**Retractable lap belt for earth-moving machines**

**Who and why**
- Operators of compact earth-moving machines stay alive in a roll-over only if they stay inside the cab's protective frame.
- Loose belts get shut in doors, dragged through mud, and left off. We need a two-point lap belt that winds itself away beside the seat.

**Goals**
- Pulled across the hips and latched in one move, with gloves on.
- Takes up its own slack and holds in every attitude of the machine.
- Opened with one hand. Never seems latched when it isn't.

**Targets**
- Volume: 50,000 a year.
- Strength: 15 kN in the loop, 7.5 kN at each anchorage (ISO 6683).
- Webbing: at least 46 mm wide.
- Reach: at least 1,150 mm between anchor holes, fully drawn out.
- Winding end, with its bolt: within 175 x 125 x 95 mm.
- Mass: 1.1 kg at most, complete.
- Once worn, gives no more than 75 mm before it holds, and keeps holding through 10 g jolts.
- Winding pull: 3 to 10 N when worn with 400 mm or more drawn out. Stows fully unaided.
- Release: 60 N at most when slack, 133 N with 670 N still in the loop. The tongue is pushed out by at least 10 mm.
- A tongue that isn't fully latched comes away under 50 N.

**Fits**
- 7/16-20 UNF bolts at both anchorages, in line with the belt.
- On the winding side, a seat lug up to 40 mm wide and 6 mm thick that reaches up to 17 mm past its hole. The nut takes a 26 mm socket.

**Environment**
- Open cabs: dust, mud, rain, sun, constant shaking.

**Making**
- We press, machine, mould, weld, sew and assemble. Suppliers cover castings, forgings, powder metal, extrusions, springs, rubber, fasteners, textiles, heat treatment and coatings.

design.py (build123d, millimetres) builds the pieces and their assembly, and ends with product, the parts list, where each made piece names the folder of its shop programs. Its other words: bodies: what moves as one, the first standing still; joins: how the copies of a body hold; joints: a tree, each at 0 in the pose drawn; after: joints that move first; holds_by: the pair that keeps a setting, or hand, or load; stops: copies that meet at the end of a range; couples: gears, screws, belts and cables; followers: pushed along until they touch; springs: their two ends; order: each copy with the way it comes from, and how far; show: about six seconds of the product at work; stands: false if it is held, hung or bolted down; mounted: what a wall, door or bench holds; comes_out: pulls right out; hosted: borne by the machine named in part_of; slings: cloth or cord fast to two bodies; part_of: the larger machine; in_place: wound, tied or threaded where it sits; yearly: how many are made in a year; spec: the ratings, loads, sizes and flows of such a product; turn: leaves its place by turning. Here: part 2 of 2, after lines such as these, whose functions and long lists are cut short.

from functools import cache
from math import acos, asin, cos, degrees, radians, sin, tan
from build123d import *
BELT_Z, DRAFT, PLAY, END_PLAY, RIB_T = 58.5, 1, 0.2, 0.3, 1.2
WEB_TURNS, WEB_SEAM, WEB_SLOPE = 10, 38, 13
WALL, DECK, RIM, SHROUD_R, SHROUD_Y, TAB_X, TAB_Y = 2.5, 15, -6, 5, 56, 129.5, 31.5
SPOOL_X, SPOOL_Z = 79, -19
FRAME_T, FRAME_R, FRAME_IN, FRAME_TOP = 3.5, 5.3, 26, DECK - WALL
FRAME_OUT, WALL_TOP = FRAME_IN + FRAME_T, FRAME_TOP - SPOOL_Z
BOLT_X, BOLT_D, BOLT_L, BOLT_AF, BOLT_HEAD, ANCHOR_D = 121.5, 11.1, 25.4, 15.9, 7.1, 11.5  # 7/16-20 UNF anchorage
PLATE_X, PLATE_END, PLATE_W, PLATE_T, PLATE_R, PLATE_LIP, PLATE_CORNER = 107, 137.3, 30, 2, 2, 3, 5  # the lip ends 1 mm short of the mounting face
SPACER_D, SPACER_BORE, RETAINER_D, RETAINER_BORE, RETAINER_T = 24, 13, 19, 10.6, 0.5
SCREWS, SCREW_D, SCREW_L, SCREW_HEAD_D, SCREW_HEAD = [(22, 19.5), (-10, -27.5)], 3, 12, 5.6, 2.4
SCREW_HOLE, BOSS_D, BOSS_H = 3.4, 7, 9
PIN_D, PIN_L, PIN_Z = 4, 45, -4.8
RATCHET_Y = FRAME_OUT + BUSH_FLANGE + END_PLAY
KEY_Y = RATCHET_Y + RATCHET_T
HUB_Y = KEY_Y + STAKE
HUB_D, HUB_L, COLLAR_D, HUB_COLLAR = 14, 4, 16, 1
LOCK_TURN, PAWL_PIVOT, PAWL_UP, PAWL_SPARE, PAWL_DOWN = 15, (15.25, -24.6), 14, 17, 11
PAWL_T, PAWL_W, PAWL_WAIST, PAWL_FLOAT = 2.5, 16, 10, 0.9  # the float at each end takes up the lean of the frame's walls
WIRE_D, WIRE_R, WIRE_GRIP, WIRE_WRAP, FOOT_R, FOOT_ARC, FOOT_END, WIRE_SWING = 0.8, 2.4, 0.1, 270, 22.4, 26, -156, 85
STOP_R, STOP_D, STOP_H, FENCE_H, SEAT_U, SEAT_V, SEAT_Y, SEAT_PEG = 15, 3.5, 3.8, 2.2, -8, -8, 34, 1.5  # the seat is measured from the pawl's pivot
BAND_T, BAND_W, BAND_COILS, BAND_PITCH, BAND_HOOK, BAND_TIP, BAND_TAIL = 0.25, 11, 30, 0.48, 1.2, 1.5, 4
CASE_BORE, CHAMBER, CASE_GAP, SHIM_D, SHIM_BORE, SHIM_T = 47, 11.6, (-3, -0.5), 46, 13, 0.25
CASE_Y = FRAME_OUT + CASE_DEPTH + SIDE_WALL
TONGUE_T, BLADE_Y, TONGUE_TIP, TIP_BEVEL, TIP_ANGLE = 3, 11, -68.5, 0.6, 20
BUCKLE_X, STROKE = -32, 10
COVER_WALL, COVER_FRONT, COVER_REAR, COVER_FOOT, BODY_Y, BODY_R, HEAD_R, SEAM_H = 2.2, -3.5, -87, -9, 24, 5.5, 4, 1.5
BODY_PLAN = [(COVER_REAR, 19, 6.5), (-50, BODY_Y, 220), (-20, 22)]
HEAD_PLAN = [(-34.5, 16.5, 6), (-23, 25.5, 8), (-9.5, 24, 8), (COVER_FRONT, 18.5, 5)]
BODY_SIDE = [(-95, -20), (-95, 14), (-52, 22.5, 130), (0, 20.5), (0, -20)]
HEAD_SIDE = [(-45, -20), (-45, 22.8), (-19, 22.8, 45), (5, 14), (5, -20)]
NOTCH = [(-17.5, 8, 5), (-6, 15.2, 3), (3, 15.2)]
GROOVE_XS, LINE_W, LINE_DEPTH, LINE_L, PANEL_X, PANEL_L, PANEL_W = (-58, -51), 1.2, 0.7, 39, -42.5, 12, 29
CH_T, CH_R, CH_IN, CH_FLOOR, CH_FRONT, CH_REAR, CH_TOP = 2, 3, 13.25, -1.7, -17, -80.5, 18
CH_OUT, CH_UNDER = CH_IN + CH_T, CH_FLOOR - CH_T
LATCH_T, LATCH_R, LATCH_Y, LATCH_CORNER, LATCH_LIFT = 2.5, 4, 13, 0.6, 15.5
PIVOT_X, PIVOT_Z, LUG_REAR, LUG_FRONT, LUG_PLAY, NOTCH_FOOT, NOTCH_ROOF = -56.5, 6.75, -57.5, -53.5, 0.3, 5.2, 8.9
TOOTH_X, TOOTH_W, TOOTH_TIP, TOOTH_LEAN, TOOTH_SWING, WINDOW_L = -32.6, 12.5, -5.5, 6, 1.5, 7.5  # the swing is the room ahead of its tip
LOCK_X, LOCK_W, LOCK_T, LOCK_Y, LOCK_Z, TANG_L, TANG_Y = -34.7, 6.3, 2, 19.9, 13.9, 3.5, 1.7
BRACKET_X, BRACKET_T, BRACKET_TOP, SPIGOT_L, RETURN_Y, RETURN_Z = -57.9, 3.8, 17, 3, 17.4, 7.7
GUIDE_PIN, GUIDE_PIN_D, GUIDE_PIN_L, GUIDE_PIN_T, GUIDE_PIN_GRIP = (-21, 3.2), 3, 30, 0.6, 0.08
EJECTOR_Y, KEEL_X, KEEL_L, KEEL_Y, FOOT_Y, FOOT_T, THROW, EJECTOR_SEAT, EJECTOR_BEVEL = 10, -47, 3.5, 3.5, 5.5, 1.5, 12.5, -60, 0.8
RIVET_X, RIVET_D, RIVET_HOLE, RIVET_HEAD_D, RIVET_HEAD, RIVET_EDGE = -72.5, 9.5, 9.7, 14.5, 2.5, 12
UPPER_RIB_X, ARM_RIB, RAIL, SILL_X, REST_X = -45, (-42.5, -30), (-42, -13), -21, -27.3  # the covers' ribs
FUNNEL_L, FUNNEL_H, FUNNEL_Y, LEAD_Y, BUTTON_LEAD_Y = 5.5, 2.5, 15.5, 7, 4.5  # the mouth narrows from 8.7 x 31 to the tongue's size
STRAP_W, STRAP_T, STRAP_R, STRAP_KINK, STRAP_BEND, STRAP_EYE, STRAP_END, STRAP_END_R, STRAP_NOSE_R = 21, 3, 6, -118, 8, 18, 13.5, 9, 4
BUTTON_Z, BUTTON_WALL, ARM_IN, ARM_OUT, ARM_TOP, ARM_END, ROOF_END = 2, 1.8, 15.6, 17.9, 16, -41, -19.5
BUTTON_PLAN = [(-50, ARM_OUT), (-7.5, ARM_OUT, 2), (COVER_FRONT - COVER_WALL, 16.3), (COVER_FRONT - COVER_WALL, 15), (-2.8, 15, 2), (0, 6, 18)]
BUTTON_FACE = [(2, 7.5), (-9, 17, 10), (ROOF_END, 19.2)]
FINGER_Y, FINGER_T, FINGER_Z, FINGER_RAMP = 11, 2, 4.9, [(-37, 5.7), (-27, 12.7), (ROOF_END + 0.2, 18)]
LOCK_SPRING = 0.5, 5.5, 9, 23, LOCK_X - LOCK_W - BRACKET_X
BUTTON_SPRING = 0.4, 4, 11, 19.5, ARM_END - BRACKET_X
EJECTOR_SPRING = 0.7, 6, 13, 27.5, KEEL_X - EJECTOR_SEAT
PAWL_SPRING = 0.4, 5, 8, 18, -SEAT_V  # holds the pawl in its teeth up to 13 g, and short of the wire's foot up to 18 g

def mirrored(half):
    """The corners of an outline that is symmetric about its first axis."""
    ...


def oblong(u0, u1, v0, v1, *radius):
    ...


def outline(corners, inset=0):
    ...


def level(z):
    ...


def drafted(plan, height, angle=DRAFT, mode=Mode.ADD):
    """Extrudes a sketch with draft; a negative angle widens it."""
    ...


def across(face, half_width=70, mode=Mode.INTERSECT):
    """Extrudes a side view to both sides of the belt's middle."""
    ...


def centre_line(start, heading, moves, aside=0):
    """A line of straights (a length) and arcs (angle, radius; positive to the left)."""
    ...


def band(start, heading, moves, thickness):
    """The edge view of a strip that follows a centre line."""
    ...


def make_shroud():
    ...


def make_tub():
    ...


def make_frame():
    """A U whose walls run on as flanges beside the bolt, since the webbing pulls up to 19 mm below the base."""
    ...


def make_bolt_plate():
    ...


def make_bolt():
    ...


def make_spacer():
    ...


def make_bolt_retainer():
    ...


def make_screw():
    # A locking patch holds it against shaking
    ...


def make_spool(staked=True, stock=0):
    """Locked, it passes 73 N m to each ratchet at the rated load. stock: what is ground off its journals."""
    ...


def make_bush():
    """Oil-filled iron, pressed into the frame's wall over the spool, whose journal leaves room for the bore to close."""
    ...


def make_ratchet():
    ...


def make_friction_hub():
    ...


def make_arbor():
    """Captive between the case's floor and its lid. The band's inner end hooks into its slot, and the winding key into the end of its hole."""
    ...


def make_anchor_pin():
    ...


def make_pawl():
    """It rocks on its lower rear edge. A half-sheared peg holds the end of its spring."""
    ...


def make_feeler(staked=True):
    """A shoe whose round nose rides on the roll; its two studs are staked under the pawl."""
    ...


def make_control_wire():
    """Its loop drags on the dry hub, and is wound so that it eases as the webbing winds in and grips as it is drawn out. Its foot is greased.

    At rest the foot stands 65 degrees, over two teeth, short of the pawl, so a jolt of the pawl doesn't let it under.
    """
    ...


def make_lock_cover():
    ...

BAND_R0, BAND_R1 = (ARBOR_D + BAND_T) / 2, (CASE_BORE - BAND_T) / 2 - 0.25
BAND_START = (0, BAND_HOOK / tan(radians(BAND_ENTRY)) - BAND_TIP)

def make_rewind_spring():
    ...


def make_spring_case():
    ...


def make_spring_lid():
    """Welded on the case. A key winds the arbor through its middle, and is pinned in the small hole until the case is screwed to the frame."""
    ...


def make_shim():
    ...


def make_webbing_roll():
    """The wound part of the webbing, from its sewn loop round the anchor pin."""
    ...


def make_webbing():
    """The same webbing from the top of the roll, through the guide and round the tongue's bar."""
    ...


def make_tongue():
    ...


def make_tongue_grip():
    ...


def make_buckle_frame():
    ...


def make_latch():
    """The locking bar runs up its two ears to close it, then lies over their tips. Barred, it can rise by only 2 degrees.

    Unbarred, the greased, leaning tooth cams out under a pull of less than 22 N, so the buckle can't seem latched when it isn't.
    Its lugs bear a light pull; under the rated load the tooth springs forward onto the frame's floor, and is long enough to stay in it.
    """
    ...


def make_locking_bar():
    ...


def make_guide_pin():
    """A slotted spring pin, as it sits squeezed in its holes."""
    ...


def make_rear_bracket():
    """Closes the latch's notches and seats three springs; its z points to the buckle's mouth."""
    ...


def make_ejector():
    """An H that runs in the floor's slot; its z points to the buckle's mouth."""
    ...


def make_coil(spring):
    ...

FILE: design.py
STRAP_MOVES = [RIVET_X + RIVET_EDGE - STRAP_KINK, (STRAP_BEND, STRAP_R + STRAP_T / 2), STRAP_EYE + STRAP_END]

def make_anchor_strap():
    end = centre_line((RIVET_EDGE, STRAP_T / 2), 180, STRAP_MOVES) @ 1
    with BuildPart() as strap:
        across(band((RIVET_EDGE, STRAP_T / 2), 180, STRAP_MOVES, STRAP_T), STRAP_W / 2, Mode.ADD)
        corners = strap.edges().filter_by(lambda e: abs(e.length - STRAP_T) < 0.01).sort_by(Axis.X)
        fillet(corners[:2], STRAP_END_R)
        fillet(strap.edges().filter_by(Axis.Z).group_by(Axis.X)[-1], STRAP_NOSE_R)
        Hole(RIVET_HOLE / 2)
        with Locations(Location((end.X, 0, end.Y), (0, -STRAP_BEND, 0)) * Pos(STRAP_END, 0)):
            Hole(ANCHOR_D / 2)
    return strap.part


def make_rivet(upset=True):
    """Its tail is upset over the strap into a second head."""
    r, head, grip = RIVET_D / 2, RIVET_HEAD_D / 2, CH_T + STRAP_T
    tail = [(r, grip), (head, grip), (head, grip + RIVET_HEAD), (0, grip + RIVET_HEAD)]
    if not upset:
        tail = [(u, grip + RIVET_HEAD * (head / r) ** 2) for u in (r, 0)]
    with BuildPart() as rivet:
        with BuildSketch(Plane.XZ):
            add(outline([(0, -RIVET_HEAD), (head, -RIVET_HEAD, 0.5), (head, 0), (r, 0), *tail]))
        revolve(axis=Axis.Z)
    return rivet.part


@cache
def button_room(inset=BUTTON_WALL):
    """The hollow under the button's face and between its arms."""
    shoulder = CH_FRONT + STROKE + BUTTON_WALL - inset
    plan = [(-50, ARM_IN + BUTTON_WALL - inset), (shoulder, ARM_IN + BUTTON_WALL - inset), (shoulder, 15 - inset), (-2.8 - inset, 15 - inset), (-inset, 6, 15)]
    with BuildPart() as room:
        drafted(level(BUTTON_Z) * outline(mirrored(plan)), 20, DRAFT / 2)
        across(outline([(2, -9), *BUTTON_FACE, (-55, 26), (-55, -9)], inset))
    return room.part


def button_tangs():
    """The plan of the two tangs that centre the button's springs."""
    with BuildSketch() as tangs:
        with Locations((ARM_END, 0)), GridLocations(0, 2 * (RETURN_Y - 0.3), 1, 2):
            Rectangle(2 * SPIGOT_L, 1.4)
    return tangs.sketch


def button_funnel():
    """The slope under the button's face, which leads the tongue in."""
    with BuildPart() as funnel:
        across(outline([(-FUNNEL_L, BUTTON_Z), (FUNNEL_L, BUTTON_Z + 2 * FUNNEL_H), (FUNNEL_L, BUTTON_Z)]), ARM_OUT, Mode.ADD)
    return funnel.part


def make_button():
    side = [(2, BUTTON_Z), *BUTTON_FACE, (ROOF_END - 0.3, ARM_TOP), (LOCK_X + 0.05, ARM_TOP), (LOCK_X - 0.03, LOCK_Z - 2.5), (ARM_END + 0.08, LOCK_Z - 2.5), (ARM_END - 0.05, BUTTON_Z)]
    ramp = [(FINGER_RAMP[0][0] + 0.1, FINGER_Z), *FINGER_RAMP, (0, 20), (0, FINGER_Z)]
    with BuildPart() as button:
        drafted(level(BUTTON_Z) * outline(mirrored(BUTTON_PLAN)), 20)
        across(outline(side))
        add(button_room(), mode=Mode.SUBTRACT)
        with BuildPart():  # once the bar is off, two ramps slide under the round backs of the latch's ears and lift it
            with BuildSketch(level(FINGER_Z), mode=Mode.PRIVATE) as plan:
                with GridLocations(0, 2 * FINGER_Y, 1, 2):
                    Rectangle(-2 * ARM_END, FINGER_T)
            drafted(plan.sketch, CH_TOP, -0.6)
            across(outline(ramp))
            add(button_room(BUTTON_WALL / 2), mode=Mode.INTERSECT)
        with BuildPart():  # two ribs carry the funnel on behind the face
            drafted(level(BUTTON_Z) * rib_pair(-FUNNEL_L - 1, 0, BUTTON_LEAD_Y), CH_TOP, -0.6)
            add(button_room(BUTTON_WALL / 2), mode=Mode.INTERSECT)
        add(button_funnel(), mode=Mode.SUBTRACT)
        extrude(level(RETURN_Z) * button_tangs(), 1, both=True)
    return button.part


@cache
def cover_body(way, inset=0):
    """The upper (1) or lower (-1) half of the buckle's outside, or the room that lies inset within it."""
    with BuildPart() as body:
        for plan, side, radius in ((BODY_PLAN, BODY_SIDE, BODY_R), (HEAD_PLAN, HEAD_SIDE, HEAD_R)):
            with BuildPart() as lobe:
                drafted(outline(mirrored(plan), inset), 25 if way > 0 else COVER_FOOT + inset + (radius == HEAD_R) * 0.5)
                if way > 0:
                    across(outline(side, inset))
                crown = lobe.faces().filter_by(lambda f: f.normal_at().Z * way > 0.5)
                fillet([e for e in crown.edges() if abs(e.center().Y) > 1 or e.center().X < COVER_REAR + 3 or e.center().X > COVER_FRONT - 3], radius - inset)
    return body.part


def cover_seam(play=0):
    """The lower cover's lip, which locates the upper one for the ultrasonic weld."""
    with BuildPart() as seam:
        with BuildSketch():
            add([outline(mirrored(plan), COVER_WALL / 2 - play) for plan in (BODY_PLAN, HEAD_PLAN)])
            if not play:
                add([outline(mirrored(plan), COVER_WALL) for plan in (BODY_PLAN, HEAD_PLAN)], mode=Mode.SUBTRACT)
        extrude(amount=SEAM_H + play)
    return seam.part


def cover_notch():
    """The opening for button and tongue; its floor slopes up to the frame's."""
    low = CH_FLOOR - FUNNEL_H
    with BuildPart() as notch:
        drafted(level(low) * outline(mirrored(NOTCH)), 29, -DRAFT)
        across(outline([(COVER_FRONT, low), (COVER_FRONT - FUNNEL_L, CH_FLOOR), (SILL_X, CH_FLOOR), (SILL_X, low)]), mode=Mode.SUBTRACT)
    return notch.part


def cover_slot():
    """The opening for the strap."""
    with BuildPart() as slot, Locations((COVER_REAR, 0, CH_FLOOR + STRAP_T / 2)):
        Box(3 * COVER_WALL, STRAP_W + 2 * PLAY, STRAP_T + 2 * PLAY)
    return slot.part


def rib_pair(x0, x1, y):
    with BuildSketch() as ribs:
        with Locations(((x0 + x1) / 2, 0)), GridLocations(0, 2 * y, 1, 2):
            Rectangle(x1 - x0, RIB_T)
    return ribs.sketch


def cross_rib(x, y):
    return outline(oblong(x - RIB_T / 2, x + RIB_T / 2, -y, y))


def make_upper_cover():
    with BuildPart() as cover:
        add(cover_body(1))
        with BuildPart(mode=Mode.SUBTRACT):  # two lines and a sunken panel
            with BuildSketch(level(CH_TOP)):
                with Locations(*((x, 0) for x in GROOVE_XS)):
                    Rectangle(LINE_W, LINE_L)
                with Locations((PANEL_X, 0)):
                    RectangleRounded(PANEL_L, PANEL_W, 1.5)
            extrude(amount=10)
            add(cover_body(1, LINE_DEPTH), mode=Mode.SUBTRACT)
        add([cover_body(1, COVER_WALL), cover_seam(0.05), cover_notch(), cover_slot()], mode=Mode.SUBTRACT)
        with BuildPart():  # ribs hold frame, bracket and button down
            for x, z in ((UPPER_RIB_X, CH_TOP), (BRACKET_X - BRACKET_T / 2, BRACKET_TOP)):
                drafted(level(z) * cross_rib(x, BODY_Y), 8, -DRAFT)
            drafted(level(ARM_TOP + PLAY) * rib_pair(*ARM_RIB, ARM_IN + 1), 10, -DRAFT)
            add(cover_body(1, COVER_WALL / 2), mode=Mode.INTERSECT)
    return cover.part


def make_lower_cover():
    floor = COVER_FOOT + COVER_WALL / 2 + 0.5
    lead, cheek = CH_FRONT + PLAY, BLADE_Y + 2 * PLAY
    ribs = [(BUTTON_Z - PLAY, rib_pair(*RAIL, CH_OUT + 0.9)),  # rails under the button's arms
            (CH_FLOOR, rib_pair(lead, COVER_FRONT - 1.5, LEAD_Y) + outline(oblong(lead, COVER_FRONT - 1.5, -RIB_T / 2, RIB_T / 2))),  # lead the tongue to the frame's floor
            (CH_UNDER, cross_rib(SILL_X, TOOTH_W)),  # a sill carries the frame
            (TOOTH_TIP - PLAY, cross_rib(REST_X, TOOTH_W / 2))]  # the latch's rest
    cheeks = [(COVER_FRONT - 1.5, FUNNEL_Y), (lead, cheek), (lead, cheek + RIB_T), (COVER_FRONT - 1.5, FUNNEL_Y + RIB_T)]
    with BuildPart() as cover:
        add([cover_body(-1), cover_seam()])
        add(cover_body(-1, COVER_WALL), mode=Mode.SUBTRACT)
        for top, plan in ribs:
            drafted(level(top) * plan, floor - top, -0.6)
        add([cover_notch(), cover_slot()], mode=Mode.SUBTRACT)
        for side in (1, -1):  # two cheeks centre the tongue
            drafted(level(SEAM_H) * outline([(x, side * y) for x, y in cheeks]), floor - SEAM_H, -0.6)
        with BuildSketch(level(CH_UNDER), mode=Mode.PRIVATE) as plan:  # a ring round the rivet's head locates the frame
            with Locations((RIVET_X, 0)):
                Circle(RIVET_HEAD_D / 2 + PLAY + RIB_T)
                Circle(RIVET_HEAD_D / 2 + PLAY, mode=Mode.SUBTRACT)
        drafted(plan.sketch, floor - CH_UNDER, -DRAFT)
    return cover.part


# Places

BELT = Pos(0, 0, BELT_Z)
SPOOL, BUCKLE = BELT * Pos(SPOOL_X, 0, SPOOL_Z), BELT * Pos(BUCKLE_X, 0, 0)
END, LOCK = SPOOL * Rot(X=90), SPOOL * Rot(Y=-LOCK_TURN)
PAWL = LOCK * Pos(PAWL_PIVOT[0], 0, PAWL_PIVOT[1]) * Rot(Y=-PAWL_UP)
FORWARD = Plane((0, 0, 0), x_dir=(0, 0, 1), z_dir=(1, 0, 0)).location
SEAT = PAWL * Pos(SEAT_U, -SEAT_Y, SEAT_V)

if __name__ == "__main__":
    bush, ratchet, screw, button_spring = make_bush(), make_ratchet(), make_screw(), make_coil(BUTTON_SPRING)

    assembly = Compound(children=[
        BELT * make_frame(),  # Frame
        BELT * make_shroud(),  # Shroud
        BELT * make_tub(),  # Tub
        BELT * Pos(BOLT_X, 0, FRAME_TOP) * make_spacer(),  # Spacer washer
        BELT * Pos(BOLT_X, 0, DECK) * make_bolt_plate(),  # Bolt plate
        BELT * Pos(BOLT_X, 0, DECK + PLATE_T) * make_bolt(),  # Mounting bolt
        BELT * Pos(BOLT_X, 0, FRAME_TOP - FRAME_T - RETAINER_T) * make_bolt_retainer(),  # Bolt retainer
        SPOOL * make_spool(),  # Spool
        *[SPOOL * Rot(X=turn) * Pos(0, 0, FRAME_OUT) * bush for turn in (90, -90)],  # Bush
        *[END * Pos(0, 0, z) * ratchet for z in (RATCHET_Y, -KEY_Y)],  # Ratchet
        END * Pos(0, 0, HUB_Y) * make_friction_hub(),  # Friction hub
        SPOOL * Rot(X=-90) * Pos(0, 0, CASE_Y + PLAY) * make_arbor(),  # Arbor
        END * Pos(0, PIN_Z, -PIN_L / 2) * make_anchor_pin(),  # Anchor pin
        PAWL * make_pawl(),  # Pawl bar
        PAWL * Pos(0, 0, PAWL_T) * make_feeler(),  # Feeler
        SEAT * make_coil(PAWL_SPRING),  # Pawl spring
        LOCK * Rot(X=90) * Pos(0, 0, HUB_Y + HUB_COLLAR + WIRE_D / 2 + PLAY) * make_control_wire(),  # Control wire
        END * Pos(0, 0, FRAME_OUT) * make_lock_cover(),  # Lock cover
        *[END * Pos(*at, FRAME_OUT + BOSS_H) * screw for at in SCREWS],  # Cover screw
        END * Pos(0, 0, -FRAME_OUT) * make_spring_case(),  # Spring case
        END * Pos(0, 0, -CASE_Y - (CHAMBER - SHIM_T) / 2) * make_rewind_spring(),  # Rewind spring
        END * Pos(0, 0, -CASE_Y - CHAMBER) * make_shim(),  # Shim
        END * Pos(0, 0, -CASE_Y - CHAMBER) * make_spring_lid(),  # Spring lid
        *[END * Pos(*at, -FRAME_OUT - BOSS_H) * Rot(X=180) * screw for at in SCREWS],  # Case screw
        SPOOL * make_webbing_roll(),  # Webbing roll
        SPOOL * make_webbing(),  # Webbing
        BELT * make_tongue(),  # Tongue
        BELT * make_tongue_grip(),  # Tongue grip
        BUCKLE * make_buckle_frame(),  # Buckle frame
        BUCKLE * Pos(RIVET_X, 0, CH_FLOOR) * make_anchor_strap(),  # Anchor strap
        BUCKLE * Pos(RIVET_X, 0, CH_UNDER) * make_rivet(),  # Rivet
        BUCKLE * Pos(GUIDE_PIN[0], GUIDE_PIN_L / 2, GUIDE_PIN[1]) * Rot(X=90) * make_guide_pin(),  # Guide pin
        BUCKLE * Pos(KEEL_X, 0, 0) * FORWARD * make_ejector(),  # Ejector
        BUCKLE * Pos(EJECTOR_SEAT, 0, CH_FLOOR - CH_T / 2) * FORWARD * make_coil(EJECTOR_SPRING),  # Ejector spring
        BUCKLE * make_latch(),  # Latch
        BUCKLE * Pos(LOCK_X, 0, LOCK_Z) * make_locking_bar(),  # Locking bar
        BUCKLE * Pos(BRACKET_X, 0, 0) * FORWARD * make_rear_bracket(),  # Rear bracket
        BUCKLE * Pos(BRACKET_X, 0, LOCK_Z) * FORWARD * make_coil(LOCK_SPRING),  # Lock spring
        *[BUCKLE * Pos(BRACKET_X, y, RETURN_Z) * FORWARD * button_spring for y in (-RETURN_Y, RETURN_Y)],  # Button spring
        BUCKLE * make_button(),  # Button
        BUCKLE * make_lower_cover(),  # Lower cover
        BUCKLE * make_upper_cover(),  # Upper cover
    ])


def made(name, material, finish, **more):
    return name, {"folder": name.lower().replace(" ", "_"), "material": material, "finish": finish, **more}


def at(place, x=0, y=0, z=0):
    return list((place * Pos(x, y, z)).position)


def put(*copies, way, travel):
    return {"put": list(copies), "from": list(way), "travel": travel}


def coil(copy, spring, place, fixed, moving):
    return {"copy": copy, "from": [fixed, at(place)], "to": [moving, at(place, z=spring[4])]}


UP, DOWN, LOCK_SIDE, SPRING_SIDE, AHEAD, BEHIND = [0, 0, 1], [0, 0, -1], [0, -1, 0], [0, 1, 0], [1, 0, 0], [-1, 0, 0]
PAY_OUT = 1020  # webbing on the roll
WORN, LAP = 3 * 360, 317
RATING, RELEASE = 7500, 133  # newtons at each anchor, and on the button at most
WEBBING = {"bought": "polyester seat belt webbing 47 x 1.15, 27 kN", "material": "fabric", "finish": "black fabric"}

product = {
    "name": "Retractable lap belt",
    "yearly": 50000,
    "part_of": "operator's seat of an earth-moving machine",
    "stands": False,
    "mounted": ["Frame-1", "Mounting bolt-1"],
    "pieces": dict([
        made("Frame", "steel C45", "zinc steel"),
        made("Shroud", "PP", "#262628 plastic"),
        made("Tub", "PP", "#262628 plastic"),
        made("Bolt plate", "mild steel S235", "#242426 paint"),
        made("Bolt retainer", "PET", "white plastic", flexible=True),  # holds the bolt in transit; the fitter pulls it off
        made("Spool", "alloy steel 42CrMo4", "zinc steel", set=True),
        made("Bush", "sintered steel", "steel"),
        made("Ratchet", "steel C45", "zinc steel"),
        made("Friction hub", "acetal (POM)", "white plastic"),
        made("Arbor", "acetal (POM)", "white plastic"),
        made("Pawl bar", "steel C45", "zinc steel"),
        made("Feeler", "acetal (POM)", "white plastic", set=True),
        made("Pawl spring", "stainless steel 304", "stainless steel"),
        made("Control wire", "stainless spring steel 301", "stainless steel", flexible=True),
        made("Lock cover", "ABS", "black plastic"),
        made("Spring case", "ABS", "black plastic"),
        made("Rewind spring", "stainless spring steel 301", "stainless steel", flexible=True),
        made("Shim", "PET", "white plastic"),
        made("Spring lid", "ABS", "black plastic"),
        made("Tongue", "alloy steel 42CrMo4", "chrome"),
        made("Tongue grip", "PA6", "#2a2a2c plastic"),
        made("Buckle frame", "steel C45", "zinc steel"),
        made("Anchor strap", "alloy steel 42CrMo4", "#6c7078 paint"),
        made("Rivet", "bolt steel 23MnB4", "zinc steel", set=True),
        made("Ejector", "acetal (POM)", "white plastic"),
        made("Ejector spring", "spring steel", "blackened steel"),
        made("Latch", "steel C45", "zinc steel"),
        made("Locking bar", "steel C45", "zinc steel"),
        made("Rear bracket", "acetal (POM)", "white plastic"),
        made("Lock spring", "spring steel", "blackened steel"),
        made("Button spring", "spring steel", "blackened steel"),
        made("Button", "acetal (POM)", "#e0323a plastic"),  # a UV-stabilised grade
        made("Lower cover", "ASA", "#2c2d30 plastic"),
        made("Upper cover", "ASA", "#2c2d30 plastic"),
        ("Webbing roll", WEBBING),
        ("Webbing", WEBBING),
        ("Mounting bolt", {"bought": "hexagon bolt 7/16-20 UNF x 1 in, grade 8", "material": "bolt steel 23MnB4", "finish": "zinc steel", "hosted": True,
                           "threads": [{"male": True, "d": BOLT_D, "pitch": 1.27, "from": [0, 0, 0], "to": [0, 0, -BOLT_L]}]}),
        ("Spacer washer", {"bought": "ISO7089 M12"}),
        ("Anchor pin", {"bought": "ISO2338 4x45"}),
        ("Guide pin", {"bought": "slotted spring pin ISO 8752 3 x 30", "material": "spring steel", "finish": "blackened steel"}),
        ("Cover screw", {"bought": "ISO7045 M3x12"}),
        ("Case screw", {"bought": "ISO7045 M3x12"}),
    ]),
    "bodies": {
        "retractor": ["Frame-1"],
        "spool": ["Spool-1", "Ratchet-1", "Ratchet-2", "Friction hub-1", "Arbor-1", "Anchor pin-1", "Webbing roll-1"],
        "pawl": ["Pawl bar-1", "Feeler-1"],
        "control": ["Control wire-1"],
        "tongue": ["Tongue-1", "Tongue grip-1", "Webbing-1"],
        "buckle": ["Buckle frame-1", "Anchor strap-1", "Rivet-1", "Guide pin-1", "Rear bracket-1", "Lower cover-1", "Upper cover-1",
                   "Ejector spring-1", "Lock spring-1", "Button spring-1", "Button spring-2"],
        "button": ["Button-1"],
        "bar": ["Locking bar-1"],
        "latch": ["Latch-1"],
        "ejector": ["Ejector-1"],
    },
    "joins": [
        ["Tub-1", "Shroud-1", "snap"],
        ["Bolt retainer-1", "Mounting bolt-1", "press"],
        ["Bush-1", "Frame-1", "press"],
        ["Bush-2", "Frame-1", "press"],
        ["Spool-1", "Ratchet-1", "stake"],
        ["Spool-1", "Ratchet-2", "stake"],
        ["Feeler-1", "Pawl bar-1", "stake"],
        ["Spring lid-1", "Spring case-1", "weld"],
        ["Tongue grip-1", "Tongue-1", "overmould"],
        ["Webbing-1", "Tongue grip-1", "sew"],  # the webbing is sewn to itself round the tongue's bar
        ["Rivet-1", "Anchor strap-1", "stake"],
        ["Guide pin-1", "Buckle frame-1", "press"],
        ["Upper cover-1", "Lower cover-1", "weld"],
    ],
    "joints": [
        {"name": "belt", "type": "slide", "on": "retractor", "moves": "tongue", "at": at(BELT), "axis": BEHIND, "range": [0, PAY_OUT]},
        {"name": "spool", "type": "hinge", "on": "retractor", "moves": "spool", "at": at(SPOOL), "axis": LOCK_SIDE, "range": [0, 360 * WEB_TURNS]},
        {"name": "control", "type": "hinge", "on": "retractor", "moves": "control", "at": at(SPOOL), "axis": LOCK_SIDE, "range": [0, WIRE_SWING],
         "holds_by": ["Control wire-1", "Friction hub-1"]},
        {"name": "pawl", "type": "hinge", "on": "retractor", "moves": "pawl", "at": at(PAWL), "axis": SPRING_SIDE, "range": [-PAWL_SPARE, PAWL_UP + PAWL_DOWN],
         "after": {"spool": WORN}},
        {"name": "unlatch", "type": "slide", "on": "tongue", "moves": "buckle", "at": at(BUCKLE), "axis": BEHIND, "range": [0, LAP], "comes_out": True,
         "after": {"button": STROKE}},
        {"name": "button", "type": "slide", "on": "buckle", "moves": "button", "at": at(BUCKLE, z=LOCK_Z), "axis": BEHIND, "range": [0, STROKE]},
        {"name": "bar", "type": "slide", "on": "buckle", "moves": "bar", "at": at(BUCKLE, LOCK_X, z=LOCK_Z), "axis": BEHIND, "range": [0, STROKE]},
        {"name": "latch", "type": "hinge", "on": "buckle", "moves": "latch", "at": at(BUCKLE, PIVOT_X, z=PIVOT_Z), "axis": LOCK_SIDE, "range": [0, LATCH_LIFT]},
        {"name": "ejector", "type": "slide", "on": "buckle", "moves": "ejector", "at": at(BUCKLE, KEEL_X), "axis": AHEAD, "range": [0, THROW]},
    ],
    "stops": [
        {"joint": "belt", "at": 0, "between": ["Tongue grip-1", "Shroud-1"]},
        {"joint": "control", "at": 0, "between": ["Control wire-1", "Lock cover-1"]},
        {"joint": "control", "at": WIRE_SWING, "between": ["Control wire-1", "Lock cover-1"]},
        {"joint": "pawl", "at": -PAWL_SPARE, "between": ["Pawl bar-1", "Frame-1"]},
        {"joint": "pawl", "at": PAWL_UP + PAWL_DOWN, "between": ["Pawl bar-1", "Frame-1"]},
        {"joint": "button", "at": 0, "between": ["Button-1", "Upper cover-1"]},
        {"joint": "button", "at": STROKE, "between": ["Button-1", "Buckle frame-1"]},
        {"joint": "ejector", "at": THROW, "between": ["Ejector-1", "Buckle frame-1"]},
    ],
    # The webbing is pinned in the spool, and a turn pays out 138 mm at first and 67 at last
    "couples": [{"follows": "belt", "drive": "spool", "ratio": PAY_OUT / (360 * WEB_TURNS), "between": ["Webbing-1", "Webbing roll-1"], "friction": True}],
    "followers": [
        {"joint": "ejector", "between": ["Ejector-1", "Tongue-1"], "toward": 1},
        {"joint": "latch", "between": ["Latch-1", "Button-1", "Ejector-1", "Tongue-1"], "toward": -1},
        {"joint": "bar", "between": ["Locking bar-1", "Button-1", "Latch-1"], "toward": -1},
    ],
    "spec": {
        "size": [335, 112, 82],
        "grams": 960,
        "mates": [["Mounting bolt-1", "7/16-20"]],
        "work": [{"drive": "button", "by": "finger", "out": "latch", "travel": LATCH_LIFT}],
        "loads": [{"on": "Anchor strap-1", "newtons": RATING, "way": BEHIND, "at": at(BUCKLE, STRAP_KINK - STRAP_EYE, z=-3)},
                  {"joint": "button", "newtons": RELEASE}],
    },
    "slings": [["Webbing-1", "retractor", "tongue"]],
    "springs": [
        coil("Pawl spring-1", PAWL_SPRING, SEAT, "retractor", "pawl"),
        coil("Ejector spring-1", EJECTOR_SPRING, BUCKLE * Pos(EJECTOR_SEAT, 0, CH_FLOOR - CH_T / 2) * FORWARD, "buckle", "ejector"),
        coil("Lock spring-1", LOCK_SPRING, BUCKLE * Pos(BRACKET_X, 0, LOCK_Z) * FORWARD, "buckle", "bar"),
        coil("Button spring-1", BUTTON_SPRING, BUCKLE * Pos(BRACKET_X, -RETURN_Y, RETURN_Z) * FORWARD, "buckle", "button"),
        coil("Button spring-2", BUTTON_SPRING, BUCKLE * Pos(BRACKET_X, RETURN_Y, RETURN_Z) * FORWARD, "buckle", "button"),
        {"copy": "Rewind spring-1", "from": ["retractor", at(SPOOL, BAND_TAIL, CASE_Y + BAND_W / 2, -BAND_R1 - 2 * BAND_HOOK)],
         "to": ["spool", at(SPOOL, 0, CASE_Y + BAND_W / 2, BAND_START[1])]},
    ],
    "order": [
        {"put": ["Frame-1"]},
        put("Spool-1", way=SPRING_SIDE, travel=75),
        put("Bush-1", way=LOCK_SIDE, travel=15),
        put("Bush-2", way=SPRING_SIDE, travel=20),
        put("Pawl bar-1", way=LOCK_SIDE, travel=70),
        {"put": ["Feeler-1"], "path": [at(Rot(Y=-LOCK_TURN - PAWL_UP), z=7), at(Rot(Y=-LOCK_TURN - PAWL_UP), x=30)]},
        put("Ratchet-1", way=LOCK_SIDE, travel=12),
        put("Ratchet-2", way=SPRING_SIDE, travel=18),
        put("Friction hub-1", way=LOCK_SIDE, travel=8),
        put("Control wire-1", way=LOCK_SIDE, travel=8),
        put("Lock cover-1", way=LOCK_SIDE, travel=14),
        put("Cover screw-1", "Cover screw-2", way=LOCK_SIDE, travel=15),
        put("Pawl spring-1", way=LOCK_SIDE, travel=12),
        put("Anchor pin-1", way=DOWN, travel=45),  # it goes in within the webbing's loop
        {"put": ["Webbing roll-1"], "in_place": "wound"},  # by the spool's bare tang, the way that the pawl lets it turn
        # The cassette is closed, wound 7 turns and keyed; the key comes out once the tongue is sewn on
        {"group": "cassette", "steps": [
            {"put": ["Spring case-1"]},
            put("Arbor-1", way=SPRING_SIDE, travel=14),
            put("Rewind spring-1", way=SPRING_SIDE, travel=14),
            put("Shim-1", way=SPRING_SIDE, travel=5),
            put("Spring lid-1", way=SPRING_SIDE, travel=5)]},
        put("@cassette", way=SPRING_SIDE, travel=20),
        put("Case screw-1", "Case screw-2", way=SPRING_SIDE, travel=25),
        put("Shroud-1", way=UP, travel=35),
        {"group": "tongue", "steps": [{"put": ["Tongue-1"]}, put("Tongue grip-1", way=UP, travel=10)]},  # moulded on
        put("@tongue", way=BEHIND, travel=20),
        {"put": ["Webbing-1"], "in_place": "threaded"},
        put("Tub-1", way=DOWN, travel=72),
        put("Spacer washer-1", way=UP, travel=10),
        put("Bolt plate-1", way=UP, travel=12),
        put("Mounting bolt-1", way=UP, travel=30),
        put("Bolt retainer-1", way=DOWN, travel=25),
        # The buckle is built without the tongue, latch open, and latched last
        {"group": "buckle", "steps": [
            {"put": ["Buckle frame-1"]},
            put("Anchor strap-1", way=UP, travel=25),
            put("Rivet-1", way=DOWN, travel=15),
            put("Guide pin-1", way=LOCK_SIDE, travel=35),
            {"put": ["Ejector-1"], "path": [[-5.8, 0, 0], [0, 0, 25]]},
            put("Ejector spring-1", way=DOWN, travel=10),
            put("Button-1", way=AHEAD, travel=35)]},
        put("@buckle", way=BEHIND, travel=45),
        {"put": ["Latch-1"], "turn": {"at": at(BUCKLE, PIVOT_X, z=PIVOT_Z), "axis": LOCK_SIDE, "angle": LATCH_LIFT}, "path": [[-4.1, 0, 0], [0, 0, 25]]},
        put("Locking bar-1", way=LOCK_SIDE, travel=40),
        put("Rear bracket-1", way=UP, travel=20),
        put("Lock spring-1", way=UP, travel=12),
        put("Button spring-1", way=LOCK_SIDE, travel=10),
        put("Button spring-2", way=SPRING_SIDE, travel=10),
        put("Lower cover-1", way=DOWN, travel=15),
        put("Upper cover-1", way=UP, travel=25),
    ],
    "show": [
        {"move": {"button": STROKE}, "seconds": 0.6},
        {"move": {"unlatch": LAP}, "seconds": 1},
        {"move": {"button": 0}, "seconds": 0.3},
        {"move": {"spool": WORN + WIRE_SWING, "control": WIRE_SWING, "unlatch": 0}, "seconds": 1.6},
        {"move": {"spool": WORN, "control": 0}, "seconds": 0.3},
        {"move": {"pawl": PAWL_UP + PAWL_DOWN}, "seconds": 0.3},
        {"move": {"button": STROKE}, "seconds": 0.6},
        {"move": {"pawl": 0}, "seconds": 0.1},
        {"move": {"spool": 0, "unlatch": LAP}, "seconds": 1.2},
    ],
}
